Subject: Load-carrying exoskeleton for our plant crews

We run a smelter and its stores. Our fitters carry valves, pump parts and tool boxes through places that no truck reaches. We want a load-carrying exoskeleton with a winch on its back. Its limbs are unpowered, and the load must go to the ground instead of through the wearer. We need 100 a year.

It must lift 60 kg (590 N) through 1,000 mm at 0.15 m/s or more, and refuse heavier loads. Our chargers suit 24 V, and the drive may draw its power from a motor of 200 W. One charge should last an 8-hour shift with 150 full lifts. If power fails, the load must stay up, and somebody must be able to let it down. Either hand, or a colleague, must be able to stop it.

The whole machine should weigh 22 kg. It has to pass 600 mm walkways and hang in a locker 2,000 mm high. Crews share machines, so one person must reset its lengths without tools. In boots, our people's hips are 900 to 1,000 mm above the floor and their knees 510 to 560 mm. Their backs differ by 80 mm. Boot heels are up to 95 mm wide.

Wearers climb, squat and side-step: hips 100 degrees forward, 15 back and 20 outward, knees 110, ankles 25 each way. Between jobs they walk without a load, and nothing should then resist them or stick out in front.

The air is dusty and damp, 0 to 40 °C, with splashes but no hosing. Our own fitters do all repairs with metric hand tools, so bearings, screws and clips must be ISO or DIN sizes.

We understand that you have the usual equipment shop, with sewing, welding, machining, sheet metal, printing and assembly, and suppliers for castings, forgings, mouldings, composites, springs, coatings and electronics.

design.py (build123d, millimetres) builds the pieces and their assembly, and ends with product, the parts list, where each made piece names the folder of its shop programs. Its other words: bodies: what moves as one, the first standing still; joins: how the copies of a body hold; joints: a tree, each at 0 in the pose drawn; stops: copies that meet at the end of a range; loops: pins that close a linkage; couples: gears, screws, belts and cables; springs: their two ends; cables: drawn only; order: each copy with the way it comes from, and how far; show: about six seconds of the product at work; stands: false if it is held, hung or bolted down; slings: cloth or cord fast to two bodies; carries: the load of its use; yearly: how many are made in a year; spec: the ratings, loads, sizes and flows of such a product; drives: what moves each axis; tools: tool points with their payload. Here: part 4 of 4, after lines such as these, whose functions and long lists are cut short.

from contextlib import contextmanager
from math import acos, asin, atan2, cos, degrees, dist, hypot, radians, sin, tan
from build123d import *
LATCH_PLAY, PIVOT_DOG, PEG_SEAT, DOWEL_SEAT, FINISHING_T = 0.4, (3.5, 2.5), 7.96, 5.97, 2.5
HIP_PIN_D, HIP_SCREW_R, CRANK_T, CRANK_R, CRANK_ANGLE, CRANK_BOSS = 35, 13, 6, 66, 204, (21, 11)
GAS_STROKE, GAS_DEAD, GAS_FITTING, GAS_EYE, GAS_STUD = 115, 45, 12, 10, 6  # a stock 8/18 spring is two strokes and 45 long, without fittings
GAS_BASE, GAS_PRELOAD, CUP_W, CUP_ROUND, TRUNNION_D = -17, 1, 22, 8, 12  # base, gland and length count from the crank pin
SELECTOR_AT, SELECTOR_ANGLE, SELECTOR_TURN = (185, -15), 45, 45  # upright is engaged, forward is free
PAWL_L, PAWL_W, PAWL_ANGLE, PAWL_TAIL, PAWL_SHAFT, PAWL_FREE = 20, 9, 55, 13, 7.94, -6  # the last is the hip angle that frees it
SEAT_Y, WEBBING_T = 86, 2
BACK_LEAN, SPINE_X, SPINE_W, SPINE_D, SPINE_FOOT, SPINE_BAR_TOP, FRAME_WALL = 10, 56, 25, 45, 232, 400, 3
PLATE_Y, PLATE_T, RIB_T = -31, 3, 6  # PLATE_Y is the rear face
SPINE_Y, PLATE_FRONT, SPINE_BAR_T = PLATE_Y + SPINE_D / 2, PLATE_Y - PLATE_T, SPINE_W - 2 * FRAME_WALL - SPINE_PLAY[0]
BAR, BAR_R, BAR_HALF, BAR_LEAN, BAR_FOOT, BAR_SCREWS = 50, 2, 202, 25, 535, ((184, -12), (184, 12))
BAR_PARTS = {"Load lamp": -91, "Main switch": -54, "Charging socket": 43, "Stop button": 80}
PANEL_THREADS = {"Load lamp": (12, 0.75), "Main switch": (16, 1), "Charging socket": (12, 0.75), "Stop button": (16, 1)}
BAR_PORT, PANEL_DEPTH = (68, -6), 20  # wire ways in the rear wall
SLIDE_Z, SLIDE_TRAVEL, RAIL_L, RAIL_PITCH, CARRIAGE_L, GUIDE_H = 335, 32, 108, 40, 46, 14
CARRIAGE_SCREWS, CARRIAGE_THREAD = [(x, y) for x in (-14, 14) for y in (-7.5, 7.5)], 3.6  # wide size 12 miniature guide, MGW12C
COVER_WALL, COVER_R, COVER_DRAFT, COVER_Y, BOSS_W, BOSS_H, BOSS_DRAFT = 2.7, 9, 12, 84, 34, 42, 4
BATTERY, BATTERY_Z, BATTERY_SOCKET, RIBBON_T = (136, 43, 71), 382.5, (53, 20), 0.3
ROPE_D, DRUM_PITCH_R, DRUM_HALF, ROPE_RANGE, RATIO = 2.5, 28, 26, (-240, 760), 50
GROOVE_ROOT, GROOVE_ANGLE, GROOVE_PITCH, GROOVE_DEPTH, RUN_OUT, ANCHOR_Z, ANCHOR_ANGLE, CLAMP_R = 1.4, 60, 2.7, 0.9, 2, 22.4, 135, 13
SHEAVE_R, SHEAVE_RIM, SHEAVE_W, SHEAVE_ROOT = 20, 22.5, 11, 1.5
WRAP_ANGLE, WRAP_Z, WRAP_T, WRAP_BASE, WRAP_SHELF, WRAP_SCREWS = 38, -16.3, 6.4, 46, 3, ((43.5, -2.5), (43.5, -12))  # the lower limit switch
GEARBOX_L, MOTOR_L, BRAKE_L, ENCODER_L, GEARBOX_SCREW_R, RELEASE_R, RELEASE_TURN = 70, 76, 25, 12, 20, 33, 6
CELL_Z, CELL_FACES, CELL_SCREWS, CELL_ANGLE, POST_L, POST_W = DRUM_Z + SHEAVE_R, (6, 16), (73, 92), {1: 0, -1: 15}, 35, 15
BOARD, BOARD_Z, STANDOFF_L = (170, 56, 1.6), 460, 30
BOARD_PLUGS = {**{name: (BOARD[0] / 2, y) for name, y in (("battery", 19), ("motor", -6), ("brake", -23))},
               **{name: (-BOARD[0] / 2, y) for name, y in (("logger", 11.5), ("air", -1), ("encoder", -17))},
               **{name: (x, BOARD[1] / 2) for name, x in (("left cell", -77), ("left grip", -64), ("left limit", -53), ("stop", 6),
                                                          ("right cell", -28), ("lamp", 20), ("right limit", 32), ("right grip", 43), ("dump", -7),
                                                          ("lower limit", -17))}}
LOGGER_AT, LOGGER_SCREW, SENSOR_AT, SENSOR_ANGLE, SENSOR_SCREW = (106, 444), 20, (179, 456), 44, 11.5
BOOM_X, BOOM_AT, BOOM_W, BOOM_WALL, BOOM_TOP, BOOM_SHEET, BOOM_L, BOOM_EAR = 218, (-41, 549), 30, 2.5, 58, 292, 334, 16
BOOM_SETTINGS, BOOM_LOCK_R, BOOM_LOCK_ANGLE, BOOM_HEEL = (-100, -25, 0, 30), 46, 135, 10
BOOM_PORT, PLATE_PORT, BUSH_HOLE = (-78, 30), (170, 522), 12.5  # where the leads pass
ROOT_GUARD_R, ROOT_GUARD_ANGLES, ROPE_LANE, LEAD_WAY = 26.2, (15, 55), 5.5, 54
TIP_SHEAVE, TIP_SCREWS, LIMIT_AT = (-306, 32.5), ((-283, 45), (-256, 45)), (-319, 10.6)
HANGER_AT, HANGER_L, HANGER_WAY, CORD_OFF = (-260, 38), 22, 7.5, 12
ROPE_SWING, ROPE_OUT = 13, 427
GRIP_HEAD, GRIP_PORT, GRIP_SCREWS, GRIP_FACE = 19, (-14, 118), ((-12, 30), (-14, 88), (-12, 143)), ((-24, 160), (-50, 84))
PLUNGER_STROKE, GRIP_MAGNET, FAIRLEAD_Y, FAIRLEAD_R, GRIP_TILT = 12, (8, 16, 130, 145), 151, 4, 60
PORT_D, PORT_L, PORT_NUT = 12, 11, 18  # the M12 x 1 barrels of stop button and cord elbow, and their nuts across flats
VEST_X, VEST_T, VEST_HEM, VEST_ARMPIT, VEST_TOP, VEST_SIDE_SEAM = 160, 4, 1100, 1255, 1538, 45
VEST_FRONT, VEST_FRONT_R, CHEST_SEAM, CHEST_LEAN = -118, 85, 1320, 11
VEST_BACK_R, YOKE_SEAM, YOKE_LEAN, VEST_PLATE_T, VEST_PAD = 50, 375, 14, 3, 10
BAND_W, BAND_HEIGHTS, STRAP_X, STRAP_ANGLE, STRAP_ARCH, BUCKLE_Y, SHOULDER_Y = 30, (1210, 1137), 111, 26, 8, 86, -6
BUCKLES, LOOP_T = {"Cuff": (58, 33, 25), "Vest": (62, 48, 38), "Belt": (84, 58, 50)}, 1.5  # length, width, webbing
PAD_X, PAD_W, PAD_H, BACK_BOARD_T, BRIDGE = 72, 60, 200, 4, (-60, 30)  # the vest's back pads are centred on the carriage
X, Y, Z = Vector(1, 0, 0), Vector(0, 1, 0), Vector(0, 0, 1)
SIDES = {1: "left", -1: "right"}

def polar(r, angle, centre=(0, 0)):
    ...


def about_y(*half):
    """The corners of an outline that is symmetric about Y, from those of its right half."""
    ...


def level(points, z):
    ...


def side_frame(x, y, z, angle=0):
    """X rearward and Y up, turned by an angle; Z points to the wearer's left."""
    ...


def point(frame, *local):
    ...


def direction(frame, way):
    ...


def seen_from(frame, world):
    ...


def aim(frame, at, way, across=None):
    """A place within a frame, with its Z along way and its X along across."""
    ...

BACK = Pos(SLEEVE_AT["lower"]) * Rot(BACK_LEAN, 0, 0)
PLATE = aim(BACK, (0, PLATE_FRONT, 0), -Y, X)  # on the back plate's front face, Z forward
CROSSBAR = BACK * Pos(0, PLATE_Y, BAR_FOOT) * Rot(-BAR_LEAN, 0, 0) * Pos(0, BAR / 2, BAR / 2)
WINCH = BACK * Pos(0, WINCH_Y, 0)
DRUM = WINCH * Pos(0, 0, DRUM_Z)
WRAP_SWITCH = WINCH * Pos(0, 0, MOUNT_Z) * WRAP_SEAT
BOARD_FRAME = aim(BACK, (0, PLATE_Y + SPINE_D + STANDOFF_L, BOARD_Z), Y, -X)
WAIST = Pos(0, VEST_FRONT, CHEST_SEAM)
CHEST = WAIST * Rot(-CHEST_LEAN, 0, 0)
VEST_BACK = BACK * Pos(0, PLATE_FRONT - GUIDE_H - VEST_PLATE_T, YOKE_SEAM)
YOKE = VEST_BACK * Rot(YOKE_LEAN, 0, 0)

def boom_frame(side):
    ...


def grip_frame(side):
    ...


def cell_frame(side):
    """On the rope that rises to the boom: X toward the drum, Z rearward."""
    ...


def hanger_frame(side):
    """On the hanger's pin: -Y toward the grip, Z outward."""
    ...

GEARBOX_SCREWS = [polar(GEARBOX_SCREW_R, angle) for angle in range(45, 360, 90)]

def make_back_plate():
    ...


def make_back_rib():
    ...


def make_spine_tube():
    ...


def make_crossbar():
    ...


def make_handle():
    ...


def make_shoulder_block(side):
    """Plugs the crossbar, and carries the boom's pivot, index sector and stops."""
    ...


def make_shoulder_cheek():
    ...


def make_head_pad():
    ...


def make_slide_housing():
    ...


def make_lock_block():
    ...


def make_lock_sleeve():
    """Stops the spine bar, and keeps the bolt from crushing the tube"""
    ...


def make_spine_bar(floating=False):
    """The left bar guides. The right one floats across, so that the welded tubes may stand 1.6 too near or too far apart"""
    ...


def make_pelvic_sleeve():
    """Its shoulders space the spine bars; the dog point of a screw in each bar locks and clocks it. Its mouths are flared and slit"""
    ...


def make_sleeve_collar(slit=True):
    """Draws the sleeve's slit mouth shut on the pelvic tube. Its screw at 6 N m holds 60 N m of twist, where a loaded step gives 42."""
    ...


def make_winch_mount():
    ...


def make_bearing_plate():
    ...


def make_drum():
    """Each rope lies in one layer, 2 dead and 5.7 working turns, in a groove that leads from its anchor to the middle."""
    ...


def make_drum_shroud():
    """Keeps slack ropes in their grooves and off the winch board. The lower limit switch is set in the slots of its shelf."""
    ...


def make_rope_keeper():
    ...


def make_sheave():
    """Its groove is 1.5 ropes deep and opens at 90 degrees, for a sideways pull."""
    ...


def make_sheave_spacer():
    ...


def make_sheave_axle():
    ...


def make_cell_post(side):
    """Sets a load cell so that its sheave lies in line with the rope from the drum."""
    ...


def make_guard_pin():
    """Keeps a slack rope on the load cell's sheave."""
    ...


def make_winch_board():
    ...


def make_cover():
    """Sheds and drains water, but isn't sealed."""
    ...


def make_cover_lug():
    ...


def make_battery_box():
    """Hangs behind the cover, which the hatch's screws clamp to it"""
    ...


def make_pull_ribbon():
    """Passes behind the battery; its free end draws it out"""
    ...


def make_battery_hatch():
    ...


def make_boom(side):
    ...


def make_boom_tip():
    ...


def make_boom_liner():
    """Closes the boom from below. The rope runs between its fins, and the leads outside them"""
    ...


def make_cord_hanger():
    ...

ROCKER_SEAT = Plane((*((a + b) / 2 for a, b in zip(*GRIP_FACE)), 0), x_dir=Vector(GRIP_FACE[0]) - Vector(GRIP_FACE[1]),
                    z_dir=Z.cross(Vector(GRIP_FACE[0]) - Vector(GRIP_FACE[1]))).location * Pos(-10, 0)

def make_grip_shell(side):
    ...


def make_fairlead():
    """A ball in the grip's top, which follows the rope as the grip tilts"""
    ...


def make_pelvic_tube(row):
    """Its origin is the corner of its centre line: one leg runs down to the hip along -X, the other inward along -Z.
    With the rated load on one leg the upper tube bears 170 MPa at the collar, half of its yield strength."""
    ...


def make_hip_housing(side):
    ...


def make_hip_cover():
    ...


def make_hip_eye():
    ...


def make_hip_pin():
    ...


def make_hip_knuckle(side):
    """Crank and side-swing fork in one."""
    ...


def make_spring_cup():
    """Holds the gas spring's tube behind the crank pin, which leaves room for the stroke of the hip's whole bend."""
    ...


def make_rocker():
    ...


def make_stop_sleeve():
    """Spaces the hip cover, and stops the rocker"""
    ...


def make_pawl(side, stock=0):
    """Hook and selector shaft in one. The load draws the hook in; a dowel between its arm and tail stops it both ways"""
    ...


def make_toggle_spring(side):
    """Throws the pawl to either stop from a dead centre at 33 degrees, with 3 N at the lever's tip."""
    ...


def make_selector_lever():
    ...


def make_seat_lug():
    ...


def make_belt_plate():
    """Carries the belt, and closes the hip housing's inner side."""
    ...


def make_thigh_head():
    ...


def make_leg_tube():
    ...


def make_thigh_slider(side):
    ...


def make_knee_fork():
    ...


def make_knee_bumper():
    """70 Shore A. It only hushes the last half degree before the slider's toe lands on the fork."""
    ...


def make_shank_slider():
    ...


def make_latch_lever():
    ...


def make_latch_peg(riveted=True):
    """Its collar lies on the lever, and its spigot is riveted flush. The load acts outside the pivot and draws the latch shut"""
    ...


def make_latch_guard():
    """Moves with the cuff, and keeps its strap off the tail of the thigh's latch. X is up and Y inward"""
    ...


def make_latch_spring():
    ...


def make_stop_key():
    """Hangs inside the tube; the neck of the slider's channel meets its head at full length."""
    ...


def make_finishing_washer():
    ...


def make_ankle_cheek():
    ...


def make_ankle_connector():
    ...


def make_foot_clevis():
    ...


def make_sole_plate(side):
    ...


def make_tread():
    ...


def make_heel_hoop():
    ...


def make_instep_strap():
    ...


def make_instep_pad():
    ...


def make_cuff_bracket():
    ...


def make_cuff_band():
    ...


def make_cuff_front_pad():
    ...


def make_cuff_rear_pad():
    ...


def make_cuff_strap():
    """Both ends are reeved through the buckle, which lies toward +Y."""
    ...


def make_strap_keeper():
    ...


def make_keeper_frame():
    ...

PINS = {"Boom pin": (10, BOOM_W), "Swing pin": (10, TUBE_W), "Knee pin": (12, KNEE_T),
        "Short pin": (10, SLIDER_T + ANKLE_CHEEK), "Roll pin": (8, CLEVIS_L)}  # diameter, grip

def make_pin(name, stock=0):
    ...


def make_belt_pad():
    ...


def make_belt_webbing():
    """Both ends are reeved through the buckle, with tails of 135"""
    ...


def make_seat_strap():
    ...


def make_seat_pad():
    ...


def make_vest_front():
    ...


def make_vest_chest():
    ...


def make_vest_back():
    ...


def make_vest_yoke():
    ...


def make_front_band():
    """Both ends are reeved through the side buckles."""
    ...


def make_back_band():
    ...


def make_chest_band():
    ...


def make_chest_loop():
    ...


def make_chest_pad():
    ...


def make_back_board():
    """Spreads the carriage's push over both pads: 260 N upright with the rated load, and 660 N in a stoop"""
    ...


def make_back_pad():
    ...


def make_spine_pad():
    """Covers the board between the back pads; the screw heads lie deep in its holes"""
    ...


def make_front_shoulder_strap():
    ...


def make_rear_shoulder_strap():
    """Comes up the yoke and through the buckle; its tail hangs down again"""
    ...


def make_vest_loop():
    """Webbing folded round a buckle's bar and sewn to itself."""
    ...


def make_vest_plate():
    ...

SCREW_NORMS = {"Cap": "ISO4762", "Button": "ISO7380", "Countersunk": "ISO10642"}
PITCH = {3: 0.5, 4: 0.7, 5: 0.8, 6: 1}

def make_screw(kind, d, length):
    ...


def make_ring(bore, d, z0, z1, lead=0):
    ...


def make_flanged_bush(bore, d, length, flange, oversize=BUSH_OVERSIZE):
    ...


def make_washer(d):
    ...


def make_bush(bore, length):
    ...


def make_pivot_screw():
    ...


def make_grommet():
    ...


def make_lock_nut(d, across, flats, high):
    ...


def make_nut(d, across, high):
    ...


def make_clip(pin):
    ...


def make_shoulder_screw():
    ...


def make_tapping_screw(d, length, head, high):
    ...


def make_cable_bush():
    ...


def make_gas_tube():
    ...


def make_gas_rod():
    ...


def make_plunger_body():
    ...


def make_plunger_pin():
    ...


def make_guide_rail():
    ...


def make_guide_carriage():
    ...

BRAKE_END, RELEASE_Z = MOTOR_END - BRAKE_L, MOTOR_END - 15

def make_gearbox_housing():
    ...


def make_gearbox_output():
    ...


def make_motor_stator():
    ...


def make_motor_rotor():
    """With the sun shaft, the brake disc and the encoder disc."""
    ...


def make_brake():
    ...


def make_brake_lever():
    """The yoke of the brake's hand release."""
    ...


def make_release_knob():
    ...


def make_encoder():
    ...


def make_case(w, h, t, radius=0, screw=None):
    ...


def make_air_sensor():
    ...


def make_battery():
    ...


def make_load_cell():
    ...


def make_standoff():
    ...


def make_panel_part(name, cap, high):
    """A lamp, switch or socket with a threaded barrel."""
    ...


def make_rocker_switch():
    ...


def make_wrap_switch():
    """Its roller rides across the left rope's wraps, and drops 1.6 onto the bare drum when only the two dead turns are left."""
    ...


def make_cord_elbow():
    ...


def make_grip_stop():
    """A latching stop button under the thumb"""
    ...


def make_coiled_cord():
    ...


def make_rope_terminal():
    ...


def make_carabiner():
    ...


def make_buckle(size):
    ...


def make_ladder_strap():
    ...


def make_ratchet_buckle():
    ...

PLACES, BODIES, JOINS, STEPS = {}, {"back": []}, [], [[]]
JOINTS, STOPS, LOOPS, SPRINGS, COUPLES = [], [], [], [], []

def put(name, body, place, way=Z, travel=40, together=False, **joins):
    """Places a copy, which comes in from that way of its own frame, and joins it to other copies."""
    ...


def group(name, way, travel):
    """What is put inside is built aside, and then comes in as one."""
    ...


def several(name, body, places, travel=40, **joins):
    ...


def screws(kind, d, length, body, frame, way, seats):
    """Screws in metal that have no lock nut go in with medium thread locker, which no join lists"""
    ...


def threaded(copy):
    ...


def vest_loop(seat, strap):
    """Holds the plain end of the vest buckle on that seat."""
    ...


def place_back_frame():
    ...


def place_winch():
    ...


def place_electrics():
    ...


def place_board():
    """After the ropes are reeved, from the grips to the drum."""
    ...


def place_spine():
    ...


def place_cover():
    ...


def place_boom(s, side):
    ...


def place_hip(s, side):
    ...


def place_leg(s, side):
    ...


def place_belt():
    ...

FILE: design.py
def place_vest():
    carriage = PLATE * Pos(0, SLIDE_Z, GUIDE_H)
    put("Vest plate", "vest", carriage)
    with group("vest back", direction(PLATE, Z), 60):
        back = put("Vest back", "vest", VEST_BACK)
        yoke = put("Vest yoke", "vest", YOKE, sew=back)
        for z in BAND_HEIGHTS:
            put("Back band", "vest", VEST_BACK * Pos(0, 0, seen_from(VEST_BACK, (0, BUCKLE_Y + 20, z)).Z), Y, 70, sew=back)
    several("Vest spacer", "vest", [carriage * Pos(*at, VEST_PLATE_T) for at in CARRIAGE_SCREWS], 10)
    with group("back board", direction(PLATE, Z), 40):
        inside = carriage * Pos(0, 0, VEST_PLATE_T + VEST_T)
        board = put("Back board", "vest", aim(inside, (0, 0), X, Y))
        for s in SIDES:
            put("Back pad", "vest", aim(inside, (s * PAD_X, 0), X, Y), Y, glue=board)
        put("Spine pad", "vest", inside * Pos(0, 0, BACK_BOARD_T), glue=board)
    screws("Button", 3, 14, "vest", inside, Z, level(CARRIAGE_SCREWS, BACK_BOARD_T))
    flanks = {z: [aim(Pos(), (s * (VEST_X + WEBBING_T + LOOP_T), BUCKLE_Y, z), X * s, Y) for s in SIDES] for z in BAND_HEIGHTS}
    with group("vest front", -Y, 200):
        front = put("Vest front", "vest", WAIST)
        chest = put("Vest chest", "vest", CHEST, sew=front)
        for z, seats in flanks.items():
            with group(f"front band {z}", -Y, 240):
                several("Vest buckle", "vest", seats)
                threaded(put("Front band", "vest", WAIST * Pos(0, 0, z - CHEST_SEAM), sew=front))
        for s in SIDES:
            strap = CHEST * Pos(s * (VEST_X - VEST_FRONT_R), VEST_FRONT_R) * Rot(0, 0, s * STRAP_ANGLE)
            put("Chest band", "vest", strap, -Y, sew=chest)
            put("Chest loop", "vest", strap, -Y, sew=chest)
            put("Chest pad", "vest", strap, Y, glue=chest)
    for k, seats in enumerate(flanks.values(), 1):
        for seat in seats:
            vest_loop(seat, f"Back band-{k}")
    for s, side in SIDES.items():
        shoulder = side_frame(s * STRAP_X, 0, VEST_TOP)
        seat = aim(shoulder, (SHOULDER_Y, STRAP_ARCH + WEBBING_T + LOOP_T), Y, -X)
        strap = put("Shoulder strap front", "vest", shoulder, Y, 20, sew=chest)
        with group(f"{side} shoulder strap", Z, 12):
            put("Vest buckle", "vest", seat)
            threaded(put("Shoulder strap rear", "vest", shoulder, sew=yoke))
        vest_loop(seat, strap)


GEARMOTOR = {"Gearbox housing": "back", "Gearbox output": "drum", "Motor stator": "back", "Motor rotor": "rotor", "Brake": "back",
             "Brake lever": "brake release", "Encoder": "back"}

place_back_frame()
place_winch()
place_electrics()
place_spine()
for sign, word in SIDES.items():
    place_boom(sign, word)
place_board()
place_cover()
for sign, word in SIDES.items():
    place_hip(sign, word)
    place_leg(sign, word)
place_belt()
place_vest()


# ---------------------------------------------------------------- Ropes and wiring
def station(frame, at, way=None, body="back"):
    return [body, point(frame, *at)] + ([direction(frame, Vector(way).normalized())] if way else [])


def cable(d, *stations, finish="black rubber"):
    """Plain (x, y, z) stations lie in the back's frame."""
    return {"d": d, "finish": finish, "through": [s if isinstance(s, list) else station(BACK, s) for s in stations]}


def wrap(frame, angles, body="back"):
    sense = 90 if angles[-1] >= angles[0] else -90
    return [station(frame, polar(SHEAVE_R, angle), polar(1, angle + sense), body) for angle in angles]


def plug(name, along=0):
    x, y = BOARD_PLUGS[name]
    out = Y if y == BOARD[1] / 2 else (X * x).normalized()
    return station(BOARD_FRAME, Vector(x, y, BOARD[2] + 2.5) - out * 5 + Z.cross(out) * along, out)


def panel_lead(name, x, z):
    return station(CROSSBAR, (x, BAR / 2, z), -Y), station(CROSSBAR, (BAR_PARTS[name], 0, BAR / 2 - PANEL_DEPTH))


def drive_lead(r, angle, z):
    return station(WINCH, (*polar(r, angle), z), polar(-1, angle))


def battery_lead(s, aside):
    """A loop that lets the battery come out far enough to be unplugged."""
    x, z = s * BATTERY_SOCKET[0] + aside, BATTERY_Z + BATTERY_SOCKET[1]
    loop = [(x + s * 28, 31, z), (x + s * 24, 28, z - 34), (x + s * 3, 22, z - 34), (x, 22, z - 10)]
    return *loop, station(BACK, (x, COVER_Y - BATTERY[1], z), Y)


def boom_cables(s, side):
    boom, grip, root, hand, cell = f"{side} boom", f"{side} grip", boom_frame(s), grip_frame(s), cell_frame(s)
    leave = -90 * s + CELL_ANGLE[s]
    wound = 6 + (270 + CELL_ANGLE[s] - ANCHOR_ANGLE) / 360

    def inboard(x, y, z, way=None):
        return station(root, (x, y, -s * z), way, boom)

    def shoulder(up):
        """Out through the back plate, in a loop that is slack over the boom's whole range, and along the liner's side lane."""
        (x, z), (u, v) = PLATE_PORT, BOOM_PORT
        port = [station(BACK, (s * x, y, z + up), -Y) for y in (PLATE_Y + 4, PLATE_FRONT - 5)]
        loop = [station(root, (-30, up - 32, -s * 54)), inboard(u + 8 + up, 14, 52), *(inboard(u, v + up, w, Z * s) for w in (BOOM_W / 2 + 5, 11))]
        return (s * 110, 40, 506 + 1.5 * up), (s * (x - 8), 10, z - 11.5 + up), *port, *loop, inboard(u - 12, v + 2 + up, 7.6), inboard(-127, 40 + up, 8.3, -X)

    elbow = station(hand, (*GRIP_PORT, s * (GRIP_HEAD - PORT_L)), Z * -s, grip)
    return [
        cable(ROPE_D, station(DRUM, (*polar(DRUM_PITCH_R, leave), s * (wound * GROOVE_PITCH - ANCHOR_Z)), polar(1, leave + 90)),
              *wrap(cell * Pos(SHEAVE_R, 0), [180 + s * a for a in (90, 45, 0)]), *wrap(root, [BACK_LEAN, 50]), *wrap(root, [88], boom),
              *wrap(root * Pos(*TIP_SHEAVE), [88, 140, 180 + ROPE_SWING], boom), station(hand, (0, FAIRLEAD_Y), -Y, f"{side} fairlead"),
              station(hand, (0, FAIRLEAD_Y - 10), -Y, grip), station(hand, (0, 17), -Y, grip), finish="stainless steel"),
        cable(4, plug(f"{side} grip"), *shoulder(-1.25), inboard(-217, 42, 8.3, -X),
              *(station(hanger_frame(s), (s * HANGER_WAY, y - HANGER_L), -Y, f"{side} hanger") for y in (8, 0))),
        cable(2.5, plug(f"{side} limit"), *shoulder(2), *(inboard(x, LEAD_WAY - 0.2, LIMIT_AT[1], -X) for x in (-240, LIMIT_AT[0] + 4)),
              inboard(LIMIT_AT[0], 48.5, LIMIT_AT[1], -Y)),
        cable(2.5, elbow, station(hand * ROCKER_SEAT, (0, 0, -13), body=grip)),
        cable(2.5, elbow, station(hand, (*GRIP_PORT, s * (PORT_L - GRIP_HEAD)), body=grip)),
        cable(2.5, plug(f"{side} cell"), *([(90, 36, 505), (101, 6, 502)] if s > 0 else [(5, 42, 509), (-85, 26, 502)]),
              station(cell, (CELL_SCREWS[1] + 7, 0, sum(CELL_FACES) / 2), -X))]


CABLES = [
    *(lead for sign, word in SIDES.items() for lead in boom_cables(sign, word)),
    cable(3, *reversed([s[:2] for s in panel_lead("Main switch", -62, -9)]), (-70, 33, 500), (-80, 33, 445),
          *battery_lead(-1, 2.5), finish="red rubber"),
    cable(3, plug("battery", 2.5), (-101, 46, 497), (-84, 40, 516), *panel_lead("Main switch", -65, -3), finish="red rubber"),
    cable(3, plug("battery", -2.5), (-106, 56, 460), (-96, 44, 424), *battery_lead(-1, -2.5)),
    cable(3, *reversed([s[:2] for s in panel_lead("Charging socket", 64, -6)]), (73, 33, 500), (82, 33, 445), *battery_lead(1, 0)),
    cable(2.5, plug("stop"), (20, 43, 512), (60, 40, 518), *panel_lead("Stop button", 72, -6)),
    cable(2.5, plug("lower limit"), (21, 46, 498), (30, 37, 497), station(WRAP_SWITCH, (WRAP_BASE - 3, -17, 0), Y)),
    cable(2.5, plug("lamp"), (-46, 43, 514), *panel_lead("Load lamp", -74, -6)),
    cable(5, plug("motor"), (-113, 41, 436), (-102, 30, 388), (-60, 28, 340), drive_lead(28.5, 150, 328)),
    cable(2.5, plug("brake"), (-100, 34, 424), (-92, 16, 372), (-48, 30, 305), drive_lead(25, 150, 285)),
    cable(3.5, plug("encoder"), (103, 40, 426), (90, 29, 366), (38, 28, 282), drive_lead(15, 40, 259)),
    cable(2.5, plug("air"), (116, 42, 462), (158, 14, 458), station(BACK, (SENSOR_AT[0], PLATE_Y + 20, SENSOR_AT[1]), (1, -1, 0))),
    cable(4, plug("dump"), (-12, 47, 502), (-78, 36, 498), (-100, 30, 468), (-106, 6, 450), station(BACK, (-LOGGER_AT[0], PLATE_Y + 16, LOGGER_AT[1]), -Y)),
    cable(2.5, plug("logger"), (114, 28, 463), station(BACK, (LOGGER_AT[0] + 14, PLATE_Y + 18, LOGGER_AT[1]), -Y)),
]


def both(**moves):
    return {f"{side} {name.replace('_', ' ')}": value for side in SIDES.values() for name, value in moves.items()}


def stride(ahead, behind):
    return {f"{ahead} hip": 30, f"{ahead} knee": 20, f"{ahead} ankle": 0, f"{behind} hip": 0, f"{behind} knee": 30, f"{behind} ankle": -12,
            **both(rocker=0)}


SHOW = [
    {"move": {"winch": 1500}, "seconds": 1},
    {"move": {"winch": -300, "vest slide": 16}, "light": True, "seconds": 1.2},
    {"move": {**both(hip=65, rocker=0, knee=90, ankle=-25, side_swing=10), "left ankle roll": 10, "right ankle roll": -10, "vest slide": -16}, "seconds": 0.9},
    {"move": {**stride("left", "right"), **both(side_swing=1, ankle_roll=0), "vest slide": 0}, "seconds": 0.8},
    {"move": stride("right", "left"), "seconds": 0.6},
    {"move": {**both(hip=PAWL_FREE, gas_spring=-GAS_PRELOAD, knee=0, ankle=0, side_swing=0), "winch": 0}, "seconds": 0.5},
    {"move": both(boom_lock=PLUNGER_STROKE, selector=SELECTOR_TURN), "seconds": 0.3},
    {"move": both(boom=BOOM_SETTINGS[-1], hanger=BOOM_SETTINGS[-1], hip=0, gas_spring=-GAS_PRELOAD), "seconds": 0.6},
    {"move": both(boom_lock=0), "seconds": 0.2},
]


def copies(name, piece):
    return [place * piece for place in PLACES[name]]


if __name__ == "__main__":
    assembly = Compound(children=[
        *copies("Crossbar", make_crossbar()),  # Crossbar
        *copies("Handle", make_handle()),  # Handle
        *copies("Spine tube", make_spine_tube()),  # Spine tube
        *copies("Back plate", make_back_plate()),  # Back plate
        *copies("Back rib", make_back_rib()),  # Back rib
        *copies("Shoulder block left", make_shoulder_block(1)),  # Shoulder block left
        *copies("Dowel 6x18", make_ring(0, 6, 0, 18, 0.6)),  # Dowel 6x18
        *copies("Button screw M5x12", make_screw("Button", 5, 12)),  # Button screw M5x12
        *copies("Shoulder cheek", make_shoulder_cheek()),  # Shoulder cheek
        *copies("Button screw M5x20", make_screw("Button", 5, 20)),  # Button screw M5x20
        *copies("Shoulder block right", make_shoulder_block(-1)),  # Shoulder block right
        *copies("Head pad", make_head_pad()),  # Head pad
        *copies("Finishing washer", make_finishing_washer()),  # Finishing washer
        *copies("Countersunk screw M3x10", make_screw("Countersunk", 3, 10)),  # Countersunk screw M3x10

        *copies("Guide rail", make_guide_rail()),  # Guide rail
        *copies("Guide carriage", make_guide_carriage()),  # Guide carriage
        *copies("Cap screw M4x8", make_screw("Cap", 4, 8)),  # Cap screw M4x8
        *copies("Slide housing", make_slide_housing()),  # Slide housing
        *copies("Countersunk screw M3x14", make_screw("Countersunk", 3, 14)),  # Countersunk screw M3x14
        *copies("Gearbox housing", make_gearbox_housing()),  # Gearbox housing
        *copies("Gearbox output", make_gearbox_output()),  # Gearbox output
        *copies("Motor stator", make_motor_stator()),  # Motor stator
        *copies("Motor rotor", make_motor_rotor()),  # Motor rotor
        *copies("Brake", make_brake()),  # Brake
        *copies("Brake lever", make_brake_lever()),  # Brake lever
        *copies("Encoder", make_encoder()),  # Encoder
        *copies("Winch mount", make_winch_mount()),  # Winch mount
        *copies("Countersunk screw M5x16", make_screw("Countersunk", 5, 16)),  # Countersunk screw M5x16
        *copies("Drum key", make_case(16, 4, 4)),  # Drum key
        *copies("Drum", make_drum()),  # Drum
        *copies("Set screw M4x6", make_ring(0, 4, -6, 0, 0.45)),  # Set screw M4x6
        *copies("Rope keeper", make_rope_keeper()),  # Rope keeper
        *copies("Cap screw M4x16", make_screw("Cap", 4, 16)),  # Cap screw M4x16
        *copies("Bearing plate", make_bearing_plate()),  # Bearing plate
        *copies("Bearing 6804 outer ring", make_ring(23.9, 32, 0, 7, 0.3)),  # Bearing 6804 outer ring
        *copies("Bearing 6804 inner ring", make_ring(20, 23.8, 0, 7)),  # Bearing 6804 inner ring
        *copies("Button screw M4x16", make_screw("Button", 4, 16)),  # Button screw M4x16
        *copies("Cell post left", make_cell_post(1)),  # Cell post left
        *copies("Button screw M4x10", make_screw("Button", 4, 10)),  # Button screw M4x10
        *copies("Load cell", make_load_cell()),  # Load cell
        *copies("Sheave", make_sheave()),  # Sheave
        *copies("Bearing 6800 outer ring", make_ring(13, 19, 0, 5, 0.3)),  # Bearing 6800 outer ring
        *copies("Bearing 6800 inner ring", make_ring(10, 12.9, 0, 5)),  # Bearing 6800 inner ring
        *copies("Sheave axle", make_sheave_axle()),  # Sheave axle
        *copies("Button screw M6x20", make_screw("Button", 6, 20)),  # Button screw M6x20
        *copies("Washer M6", make_washer(6)),  # Washer M6
        *copies("Cap screw M5x16", make_screw("Cap", 5, 16)),  # Cap screw M5x16
        *copies("Button screw M5x10", make_screw("Button", 5, 10)),  # Button screw M5x10
        *copies("Guard pin", make_guard_pin()),  # Guard pin
        *copies("Cell post right", make_cell_post(-1)),  # Cell post right
        *copies("Logging computer", make_case(60, 36, 18, 3, (LOGGER_SCREW, 0))),  # Logging computer
        *copies("Dump resistor", make_case(50, 29, 16, 2, (LOGGER_SCREW, 0))),  # Dump resistor
        *copies("Button screw M3x8", make_screw("Button", 3, 8)),  # Button screw M3x8
        *copies("Air sensor", make_air_sensor()),  # Air sensor
        *copies("Load lamp", make_panel_part("Load lamp", 16, 16)),  # Load lamp
        *copies("Main switch", make_panel_part("Main switch", 14, 16)),  # Main switch
        *copies("Charging socket", make_panel_part("Charging socket", 15, 14)),  # Charging socket
        *copies("Stop button", make_panel_part("Stop button", 24, 16)),  # Stop button
        *copies("Grommet", make_grommet()),  # Grommet
        *copies("Cable bush", make_cable_bush()),  # Cable bush
        *copies("Drum shroud", make_drum_shroud()),  # Drum shroud
        *copies("Lower limit switch", make_wrap_switch()),  # Lower limit switch
        *copies("Cap screw M2x12", make_screw("Cap", 2, 12)),  # Cap screw M2x12
        *copies("Nut M2", make_nut(2, 4, 1.6)),  # Nut M2
        *copies("Standoff", make_standoff()),  # Standoff
        *copies("Winch board", make_winch_board()),  # Winch board
        *copies("Spine bar", make_spine_bar()),  # Spine bar
        *copies("Spine bar floating", make_spine_bar(floating=True)),  # Spine bar floating
        *copies("Pelvic sleeve", make_pelvic_sleeve()),  # Pelvic sleeve
        *copies("Sleeve collar", make_sleeve_collar()),  # Sleeve collar
        *copies("Sleeve screw", make_pivot_screw()),  # Sleeve screw
        *copies("Lock sleeve", make_lock_sleeve()),  # Lock sleeve
        *copies("Washer M5", make_washer(5)),  # Washer M5
        *copies("Lock block", make_lock_block()),  # Lock block
        *copies("Cap screw M5x45", make_screw("Cap", 5, 45)),  # Cap screw M5x45
        *copies("Lock nut M5", make_lock_nut(5, 8, 4.7, 6.2)),  # Lock nut M5
        *copies("Plunger body", make_plunger_body()),  # Plunger body
        *copies("Plunger pin", make_plunger_pin()),  # Plunger pin
        *copies("Thin nut M12", make_nut(PORT_D, PORT_NUT, 6)),  # Thin nut M12
        *copies("Sheave spacer", make_sheave_spacer()),  # Sheave spacer
        *copies("Boom left", make_boom(1)),  # Boom left
        *copies("Boom tip", make_boom_tip()),  # Boom tip
        *copies("Boom liner", make_boom_liner()),  # Boom liner
        *copies("Liner screw", make_tapping_screw(4.2, 13, 8, 3.5)),  # Liner screw
        *copies("Limit sensor", make_ring(0, 6, -25, 0, 0.3)),  # Limit sensor
        *copies("Cord hanger", make_cord_hanger()),  # Cord hanger
        *copies("Dowel 4x24", make_ring(0, 4, 0, 24, 0.4)),  # Dowel 4x24
        *copies("Button screw M4x8", make_screw("Button", 4, 8)),  # Button screw M4x8
        *copies("Boom pin", make_pin("Boom pin")),  # Boom pin
        *copies("E-clip 8", make_clip(10)),  # E-clip 8
        *copies("Grip shell right", make_grip_shell(-1)),  # Grip shell right
        *copies("Rope terminal", make_rope_terminal()),  # Rope terminal
        *copies("Fairlead", make_fairlead()),  # Fairlead
        *copies("Rocker switch", make_rocker_switch()),  # Rocker switch
        *copies("Grip stop", make_grip_stop()),  # Grip stop
        *copies("Grip shell left", make_grip_shell(1)),  # Grip shell left
        *copies("Magnet", make_ring(*GRIP_MAGNET, 0.2)),  # Magnet
        *copies("Cord elbow", make_cord_elbow()),  # Cord elbow
        *copies("Tapping screw", make_tapping_screw(2.9, 16, 5.5, 2.4)),  # Tapping screw
        *copies("Carabiner", make_carabiner()),  # Carabiner
        *copies("Coiled cord", make_coiled_cord()),  # Coiled cord
        *copies("Boom right", make_boom(-1)),  # Boom right
        *copies("Battery box", make_battery_box()),  # Battery box
        *copies("Insert M4", make_ring(4, 5, -6, 0)),  # Insert M4
        *copies("Cover lug", make_cover_lug()),  # Cover lug
        *copies("Cover", make_cover()),  # Cover
        *copies("Release knob", make_release_knob()),  # Release knob
        *copies("Battery", make_battery()),  # Battery
        *copies("Pull ribbon", make_pull_ribbon()),  # Pull ribbon
        *copies("Battery hatch", make_battery_hatch()),  # Battery hatch
        *copies("Hip housing left", make_hip_housing(1)),  # Hip housing left
        *copies("Pelvic tube lower", make_pelvic_tube("lower")),  # Pelvic tube lower
        *copies("Dowel 6x28", make_ring(0, 6, 0, 28, 0.6)),  # Dowel 6x28
        *copies("Pelvic tube upper", make_pelvic_tube("upper")),  # Pelvic tube upper
        *copies("Dowel 6x12", make_ring(0, 6, 0, 12, 0.6)),  # Dowel 6x12
        *copies("Pawl left", make_pawl(1)),  # Pawl left
        *copies("Pawl right", make_pawl(-1)),  # Pawl right
        *copies("Toggle spring left", make_toggle_spring(1)),  # Toggle spring left
        *copies("Toggle spring right", make_toggle_spring(-1)),  # Toggle spring right
        *copies("Rocker", make_rocker()),  # Rocker
        *copies("Bush 10x8", make_bush(10, 8)),  # Bush 10x8
        *copies("Stop sleeve", make_stop_sleeve()),  # Stop sleeve
        *copies("Hip cover", make_hip_cover()),  # Hip cover
        *copies("Button screw M4x18", make_screw("Button", 4, 18)),  # Button screw M4x18
        *copies("Short pin", make_pin("Short pin")),  # Short pin
        *copies("Selector lever", make_selector_lever()),  # Selector lever
        *copies("Washer M4", make_washer(4)),  # Washer M4
        *copies("Hip eye", make_hip_eye()),  # Hip eye
        *copies("Hip bush", make_flanged_bush(HIP_PIN_D, HIP_PIN_D + 4, 8, 47, 0.08)),  # Hip bush
        *copies("Hip pin", make_hip_pin()),  # Hip pin
        *copies("Hip knuckle left", make_hip_knuckle(1)),  # Hip knuckle left
        *copies("Crank bush", make_flanged_bush(TRUNNION_D, TRUNNION_D + 2, CRANK_BOSS[1], 20)),  # Crank bush
        *copies("Dowel 6x10", make_ring(0, 6, 0, 10, 0.6)),  # Dowel 6x10
        *copies("Countersunk screw M4x16", make_screw("Countersunk", 4, 16)),  # Countersunk screw M4x16
        *copies("Gas spring tube", make_gas_tube()),  # Gas spring tube
        *copies("Gas spring rod", make_gas_rod()),  # Gas spring rod
        *copies("Spring cup", make_spring_cup()),  # Spring cup
        *copies("Large washer M5", make_ring(5.3, 15, 0, 1.2)),  # Large washer M5
        *copies("Shoulder screw", make_shoulder_screw()),  # Shoulder screw
        *copies("Cap screw M5x40", make_screw("Cap", 5, 40)),  # Cap screw M5x40
        *copies("Thigh head", make_thigh_head()),  # Thigh head
        *copies("Bush 10x10", make_bush(10, 10)),  # Bush 10x10
        *copies("Leg tube", make_leg_tube()),  # Leg tube
        *copies("Button screw M5x16", make_screw("Button", 5, 16)),  # Button screw M5x16
        *copies("Thigh slider left", make_thigh_slider(1)),  # Thigh slider left
        *copies("Stop key", make_stop_key()),  # Stop key
        *copies("Knee bush", make_flanged_bush(12, 14, 6, 20)),  # Knee bush
        *copies("Countersunk screw M3x8", make_screw("Countersunk", 3, 8)),  # Countersunk screw M3x8
        *copies("Latch lever", make_latch_lever()),  # Latch lever
        *copies("Latch peg", make_latch_peg()),  # Latch peg
        *copies("Latch guard", make_latch_guard()),  # Latch guard
        *copies("Latch spring", make_latch_spring()),  # Latch spring
        *copies("Pivot screw", make_pivot_screw()),  # Pivot screw
        *copies("Cuff bracket", make_cuff_bracket()),  # Cuff bracket
        *copies("Cuff band", make_cuff_band()),  # Cuff band
        *copies("Cuff front pad", make_cuff_front_pad()),  # Cuff front pad
        *copies("Large washer M4", make_ring(4.3, 12, 0, 1)),  # Large washer M4
        *copies("Cuff strap", make_cuff_strap()),  # Cuff strap
        *copies("Cuff rear pad", make_cuff_rear_pad()),  # Cuff rear pad
        *copies("Cuff buckle", make_buckle("Cuff")),  # Cuff buckle
        *copies("Strap keeper", make_strap_keeper()),  # Strap keeper
        *copies("Keeper frame", make_keeper_frame()),  # Keeper frame
        *copies("Button screw M4x12", make_screw("Button", 4, 12)),  # Button screw M4x12
        *copies("Knee fork", make_knee_fork()),  # Knee fork
        *copies("Knee bumper", make_knee_bumper()),  # Knee bumper
        *copies("Shank slider", make_shank_slider()),  # Shank slider
        *copies("Sole plate left", make_sole_plate(1)),  # Sole plate left
        *copies("Heel hoop", make_heel_hoop()),  # Heel hoop
        *copies("Foot clevis", make_foot_clevis()),  # Foot clevis
        *copies("Tread", make_tread()),  # Tread
        *copies("Instep strap", make_instep_strap()),  # Instep strap
        *copies("Ladder strap", make_ladder_strap()),  # Ladder strap
        *copies("Ratchet buckle", make_ratchet_buckle()),  # Ratchet buckle
        *copies("Instep pad", make_instep_pad()),  # Instep pad
        *copies("Ankle connector", make_ankle_connector()),  # Ankle connector
        *copies("Bush 8x10", make_bush(8, 10)),  # Bush 8x10
        *copies("Roll pin", make_pin("Roll pin")),  # Roll pin
        *copies("E-clip 6", make_clip(8)),  # E-clip 6
        *copies("Ankle cheek", make_ankle_cheek()),  # Ankle cheek
        *copies("Button screw M4x25", make_screw("Button", 4, 25)),  # Button screw M4x25
        *copies("Lock nut M4", make_lock_nut(4, 7, 3.2, 5)),  # Lock nut M4
        *copies("Button screw M5x6", make_screw("Button", 5, 6)),  # Button screw M5x6
        *copies("Knee pin", make_pin("Knee pin")),  # Knee pin
        *copies("E-clip 9", make_clip(12)),  # E-clip 9
        *copies("Swing pin", make_pin("Swing pin")),  # Swing pin
        *copies("Seat lug", make_seat_lug()),  # Seat lug
        *copies("Hip housing right", make_hip_housing(-1)),  # Hip housing right
        *copies("Hip knuckle right", make_hip_knuckle(-1)),  # Hip knuckle right
        *copies("Thigh slider right", make_thigh_slider(-1)),  # Thigh slider right
        *copies("Sole plate right", make_sole_plate(-1)),  # Sole plate right
        *copies("Seat strap", make_seat_strap()),  # Seat strap
        *copies("Seat pad", make_seat_pad()),  # Seat pad
        *copies("Belt webbing", make_belt_webbing()),  # Belt webbing
        *copies("Belt buckle", make_buckle("Belt")),  # Belt buckle
        *copies("Belt pad", make_belt_pad()),  # Belt pad
        *copies("Belt plate", make_belt_plate()),  # Belt plate
        *copies("Vest spacer", make_ring(3.2, 6, 0, VEST_T)),  # Vest spacer
        *copies("Vest plate", make_vest_plate()),  # Vest plate
        *copies("Vest back", make_vest_back()),  # Vest back
        *copies("Vest yoke", make_vest_yoke()),  # Vest yoke
        *copies("Back band", make_back_band()),  # Back band
        *copies("Back pad", make_back_pad()),  # Back pad
        *copies("Back board", make_back_board()),  # Back board
        *copies("Spine pad", make_spine_pad()),  # Spine pad
        *copies("Button screw M3x14", make_screw("Button", 3, 14)),  # Button screw M3x14
        *copies("Vest front", make_vest_front()),  # Vest front
        *copies("Vest chest", make_vest_chest()),  # Vest chest
        *copies("Front band", make_front_band()),  # Front band
        *copies("Chest band", make_chest_band()),  # Chest band
        *copies("Chest loop", make_chest_loop()),  # Chest loop
        *copies("Chest pad", make_chest_pad()),  # Chest pad
        *copies("Shoulder strap front", make_front_shoulder_strap()),  # Shoulder strap front
        *copies("Shoulder strap rear", make_rear_shoulder_strap()),  # Shoulder strap rear
        *copies("Vest buckle", make_buckle("Vest")),  # Vest buckle
        *copies("Vest loop", make_vest_loop()),  # Vest loop
    ])


def made(material, finish, *names, **more):
    return {name: {"folder": name.lower().replace(" ", "_"), "material": material, "finish": finish, **more} for name in names}


def bought(name, grams, finish="black plastic", material="PA6", **more):
    return {"bought": name, "grams": grams, "finish": finish, "material": material, **more}


def threads(d, z0, z1, *points, male=False, pitch=None):
    return [{"male": male, "d": d, "pitch": pitch or PITCH[d], "from": [x, y, z0], "to": [x, y, z1]} for x, y in points or [(0, 0)]]


GREY, YELLOW, DARK, PADDING, CREAM, BLACK = "#a3a5a0 paint", "#b4b632 paint", "#4c4a4b fabric", "#6c6869 fabric", "#efe8da fabric", "#242424 fabric"
STEEL, ALUMINIUM = ("stainless steel", "stainless steel 304"), ("aluminium", "aluminium 6061-T6")
DRIVE = "brushless motor 24 V 200 W 3000 rpm with planetary gearbox 50:1, spring-applied brake with hand release, and encoder"
HOOK = "swivel carabiner 90 x 7 with swage terminal for 2.5 mm steel rope, 4 kN"
BINDING = "sew-on ratchet buckle with ladder strap 19"
GAS_SPRING = f"gas spring 8/18, stroke {GAS_STROKE}, {2 * GAS_STROKE + GAS_DEAD} long without fittings, 650 N, M6 stud on the tube and eye on the rod"
PLUNGER, GUIDE = "spring-loaded indexing plunger M12x1 with rest position, pin 8 x 12", f"wide miniature linear guide MGW12C, 5.6 kN, rail {RAIL_L}"
BARREL = {name: threads(d, 0, -6, male=True, pitch=pitch) for name, (d, pitch) in PANEL_THREADS.items()}
PORT_THREAD = threads(PORT_D, 0, -PORT_L, male=True, pitch=1)

product = {
    "name": "Load-carrying exoskeleton with back winch",
    "yearly": 100,
    "pieces": {
        **made("aluminium 7075-T6", GREY, "Shoulder block left", "Shoulder block right", "Shoulder cheek", "Hip eye",
               "Hip knuckle left", "Hip knuckle right", "Hip cover", "Seat lug", "Thigh head", "Knee fork", "Foot clevis", "Belt plate"),
        **made("aluminium 7075-T6", "#a3a5a0 anodised aluminium", "Spine bar", "Hip pin", "Thigh slider left", "Thigh slider right", "Shank slider", "Drum",
               "Spring cup", "Spine bar floating"),
        **made("aluminium 6061-T6", GREY, "Spine tube", "Crossbar", "Handle", "Slide housing", "Lock block", "Boom tip",
               "Sleeve collar", "Hip housing left", "Hip housing right", "Leg tube", "Cuff bracket", "Boom left", "Boom right"),
        **made("structural steel S355", GREY, "Pelvic tube lower", "Pelvic tube upper"),  # precision tube, EN 10305-1
        **made("aluminium 6061-T6", "aluminium", "Winch mount", "Bearing plate", "Cell post left", "Cell post right", "Cover lug",
               "Finishing washer"),
        **made("aluminium 6061-T6", "#a3a5a0 anodised aluminium", "Pelvic sleeve"),
        **made("aluminium 5052-H32", GREY, "Back plate", "Back rib", "Cuff band", "Vest plate", "Latch guard"),
        **made("aluminium 5052-H32", "black paint", "Back board"),
        **made("aluminium 7075-T6", YELLOW, "Rocker", "Selector lever", "Latch lever"),
        **made("aluminium 7075-T6", "#d8d4b4 anodised aluminium", "Ankle connector"),
        **made("stainless steel 303", "stainless steel", "Rope keeper", "Guard pin", "Sheave spacer", "Sheave axle", "Lock sleeve", "Stop sleeve"),
        **made("stainless steel 420", "stainless steel", *PINS, "Pawl left", "Pawl right"),
        **made("stainless steel 304", "stainless steel", "Stop key", "Ankle cheek", "Sole plate left", "Sole plate right", "Heel hoop", "Latch spring"),
        **made("stainless steel 304", "stainless steel", "Latch peg", set=True),
        **made("acetal (POM)", "black plastic", "Sheave"),
        **made("stainless spring steel 301", "stainless steel", "Toggle spring left", "Toggle spring right"),
        **made("PA12", "#48494a plastic", "Battery box", "Battery hatch", "Grip shell left", "Grip shell right", "Cord hanger", "Fairlead",
               "Boom liner", "Drum shroud"),
        **made("rubber NBR", "black rubber", "Knee bumper"),
        **made("rubber NBR", "#626262 rubber", "Tread"),
        **made("ABS", "#48494a plastic", "Cover"),
        **made("ABS", "#626262 plastic", "Head pad"),
        **made("FR4", "green plastic", "Winch board"),
        **made("fabric", DARK, "Vest front", "Vest chest", "Vest back", "Vest yoke", "Shoulder strap front", "Shoulder strap rear",
               "Belt pad", "Seat strap", "Vest loop"),
        **made("foam", "#4c4a4b foam", "Back pad", "Spine pad", "Chest pad"),
        **made("fabric", PADDING, "Seat pad", "Cuff front pad", "Cuff rear pad", "Instep pad"),  # the pads are spacer mesh
        **made("fabric", CREAM, "Belt webbing", "Front band", "Back band", "Chest band", "Chest loop"),
        **made("fabric", "#cfcfcf fabric", "Strap keeper"),
        **made("fabric", BLACK, "Cuff strap", "Keeper frame", "Instep strap", "Pull ribbon"),
        **{name: {"bought": f"{SCREW_NORMS[name.split()[0]]} {name.split()[-1]}"} for name in PLACES if name.split()[0] in SCREW_NORMS},
        **{name: {"bought": f"{norm} {name.split()[1]}"} for name in PLACES
           for word, norm in (("Dowel", "ISO2338"), ("Washer", "ISO7089"), ("E-clip", "DIN6799"), ("Bearing 6", "BEARING")) if name.startswith(word)},
        **{f"Lock nut M{d}": {"bought": f"ISO10511 M{d}"} for d in (4, 5)},
        "Set screw M4x6": {"bought": "ISO4026 M4x6"},
        "Tapping screw": {"bought": "TAPPING 2.9x16"},
        "Insert M4": {"bought": "INSERT M4x6"},
        "Liner screw": {"bought": "TAPPING 4.2x13"},
        "Nut M2": {"bought": "ISO4032 M2"},
        "Thin nut M12": {"bought": "ISO4035 M12x1"},
        **{name: bought("dog-point set screw ISO 4028 M5 x 8, 45H, with locking patch", 1, "zinc steel", "alloy steel 42CrMo4",
                        threads=threads(5, 8 - PIVOT_DOG[1], 0, male=True)) for name in ("Pivot screw", "Sleeve screw")},
        "Large washer M5": bought("large washer ISO 7093 5.3 x 15 x 1.2", 1.5, *STEEL),
        "Large washer M4": bought("large washer ISO 7093 4.3 x 12 x 1", 0.8, *STEEL),
        "Vest spacer": bought("spacer sleeve 3.2 x 6 x 4", 0.6, "brass", "brass C360"),
        "Grommet": bought("push-in cable grommet 20 x 24 x 3", 1.7, "black rubber", "rubber EPDM"),
        "Shoulder screw": bought("shoulder screw ISO 7379 8 x 10, M6 x 11, class 12.9", 12, "zinc steel", "alloy steel 42CrMo4",
                                 threads=threads(6, 0, -11, male=True)),
        "Standoff": bought("hexagon standoff M3 x 30, male-female", 6, "brass", "brass C360",
                           threads=threads(3, 0, -6, male=True) + threads(3, STANDOFF_L, STANDOFF_L - 8)),
        "Drum key": bought("parallel key DIN 6885 B 4 x 4 x 16", 2, "steel", "steel C45"),
        "Hip bush": bought("flanged polymer plain bearing 35 x 39 x 9", 4, material="acetal (POM)"),
        "Knee bush": bought("flanged PTFE-lined bronze bush ISO 3547 12 x 14 x 7", 4, "bronze", "phosphor bronze"),
        "Crank bush": bought("flanged PTFE-lined bronze bush ISO 3547 12 x 14 x 12", 5, "bronze", "phosphor bronze"),
        **{f"Bush {d}x{n}": bought(f"PTFE-lined bronze bush ISO 3547 {d} x {d + 2} x {n}", 3, "bronze", "phosphor bronze") for d, n in ((10, 8), (10, 10), (8, 10))},
        "Gas spring tube": bought(GAS_SPRING, 115, *STEEL),
        "Gas spring rod": bought(GAS_SPRING, 75, "chrome", "steel C45"),
        "Plunger body": bought(PLUNGER, 14, "blackened steel", "steel C45", threads=threads(12, 0, -19, male=True, pitch=1)),
        "Plunger pin": bought(PLUNGER, 12, "blackened steel", "steel C45"),
        "Guide rail": bought(GUIDE, 160, *STEEL),
        "Guide carriage": bought(GUIDE, 71, *STEEL, threads=threads(3, GUIDE_H, GUIDE_H - CARRIAGE_THREAD, *CARRIAGE_SCREWS)),
        "Gearbox housing": bought(DRIVE, 480, "steel", "steel C45", threads=threads(5, 0, -10, *GEARBOX_SCREWS)),
        "Gearbox output": bought(DRIVE, 370, "steel", "steel C45"),
        "Motor stator": bought(DRIVE, 620, "black paint", "steel C45"),
        "Motor rotor": bought(DRIVE, 260, "steel", "steel C45"),
        "Brake": bought(DRIVE, 230, "steel", "steel C45"),
        "Brake lever": bought(DRIVE, 15, "zinc steel", "steel C45", threads=threads(4, RELEASE_Z - 3, RELEASE_Z + 3, (-RELEASE_R, 0))),
        "Encoder": bought(DRIVE, 20),
        "Load cell": bought("side-mounted beam load cell 75 kg, 2 mV/V, IP67", 60, *STEEL, threads=threads(6, *CELL_FACES, (SHEAVE_R, 0))),
        "Battery": bought("lithium-ion battery pack 24 V 175 Wh with protection board, thermistor and fuse, IP65", 780, "blue plastic", "PVC"),
        "Logging computer": bought("single-board logging computer 5 V 3 W, cased", 60, *ALUMINIUM, threads=threads(3, 0, 7, *about_y((LOGGER_SCREW, 0)))),
        "Air sensor": bought("gas, light and temperature sensor module 5 V", 20, threads=threads(3, 0, 7, *about_y((SENSOR_SCREW, 0)))),
        "Load lamp": bought("amber LED panel lamp 24 V 0.5 W, M12, IP67", 10, "#d09a50 plastic", "PC", threads=BARREL["Load lamp"]),
        "Main switch": bought("latching main switch 24 V 20 A, M16, IP67", 22, threads=BARREL["Main switch"]),
        "Charging socket": bought("charging socket 30 V 4 A with cap, M12, IP67", 15, threads=BARREL["Charging socket"]),
        "Stop button": bought("emergency stop button 24 V 2 A, normally closed, M16, IP65", 22, threads=BARREL["Stop button"]),
        "Limit sensor": bought("reed limit sensor 6 x 25, 5 V, normally closed, 10 to 15 AT, two-core lead", 2),
        "Lower limit switch": bought("sealed subminiature microswitch with roller lever, 5 V 0.1 A, normally open, two-core lead", 3),
        "Rocker switch": bought("hold-to-run rocker switch (on)-off-(on) 24 V", 12, "light grey plastic"),
        "Grip stop": bought("latching stop button 24 V 1 A, normally closed, M12x1", 7, threads=PORT_THREAD),
        "Magnet": bought("ring magnet 16 x 8 x 15, N42", 17, "chrome", "steel C45"),
        "Cable bush": bought("snap-in strain-relief bushing for a 12.5 hole", 1),
        "Dump resistor": bought("aluminium-housed braking resistor 8.2 ohm, size 50", 35, *ALUMINIUM, threads=threads(3, 0, 7, *about_y((LOGGER_SCREW, 0)))),
        "Release knob": bought("ball knob 16 on a stem 6 x 45, M4 x 6", 13, threads=threads(4, 0, -6, male=True)),
        "Cord elbow": bought("swivel elbow strain relief for coiled cord, M12x1", 6, threads=PORT_THREAD),
        "Coiled cord": bought("coiled cord 5 x 0.14 mm2, 280 closed, 1400 drawn", 75, "black rubber", "TPU", flexible=True),
        "Rope terminal": bought(HOOK, 25, "blackened steel", "stainless steel 316"),
        "Carabiner": bought(HOOK, 65, *STEEL),
        "Belt buckle": bought("side-release buckle 50 with two ladder locks", 30, "#555555 plastic"),
        "Vest buckle": bought("side-release buckle 40 with ladder lock", 18, "#555555 plastic"),
        "Cuff buckle": bought("side-release buckle 25 with two ladder locks", 9),
        "Ladder strap": bought(BINDING, 5),
        "Ratchet buckle": bought(BINDING, 16),
    },
    "bodies": BODIES,
    "joins": JOINS,
    "joints": JOINTS,
    "stops": STOPS,
    "loops": LOOPS,
    "couples": COUPLES,
    "springs": SPRINGS,
    "slings": [["Seat strap-2", "left hip", "right hip"]],
    # 0.64 N m x 50 x 0.7 efficiency; 60 kg asks 17.6 N m of the drum with the sheaves' losses, and rises at 176 mm/s
    "drives": [{"joint": "winch", "by": ["Motor stator-1", "Motor rotor-1"], "rated": 22, "peak": 30, "speed": 360, "brake": True}],
    "tools": [{"on": f"Carabiner-{k}", "at": point(grip_frame(s), 0, -124), "payload_kg": 30} for k, s in enumerate(SIDES, 1)],
    # 24 V, 15 A: battery > main switch > fuse on the winch board. The charging socket is wired to the battery's protection board.
    # 24 V, 1 A: branch fuse > load lamp > lamp switch; branch fuse > stop button > left grip stop > right grip stop.
    # 24 V behind the three stops, 0.3 A: relay coil, precharge and brake (0.25 A), which closes when any stop is struck.
    # 24 V switched, 14 A: 16 A relay > three-phase bridge > motor (10 A, 13.4 A peak); above 31 V, chopper > dump resistor (3.8 A).
    # 12 V, 0.5 A: converter > gate drivers.
    # 5 V, 2 A: converter > controller, and by one cable each the encoder, logging computer, air sensor and load cells (two amplifiers).
    # Each grip's rocker goes to the controller by its coiled cord and boom cable; a double click chooses the balancing mode.
    # The two upper limit sensors lie in series; a grip's magnet opens them with 2 mT when it is 25 short of the boom.
    # The lower limit switch (5 V, its own cable) is held shut by the rope on the drum, and opens at the two dead turns.
    # One line sets the bridge's direction and picks that direction's limit, in logic gates: if it is open, relay and brake drop out.
    "cables": CABLES,
    "order": STEPS[0],
    "show": SHOW,
    "carries": [{"on": ["Carabiner-1", "Carabiner-2"], "newtons": 590}],
    "stands": False,  # the wearer keeps it upright
    # The 590 N of the work are those of both ropes together
    "spec": {"size": [None, None, 1700], "grams": 22000, "volts": 24, "watts": 200,
             "work": [{"drive": "winch", "by": "motor", "out": "left rope", "travel": 1000, "newtons": 590, "rated": 22000}]},
}
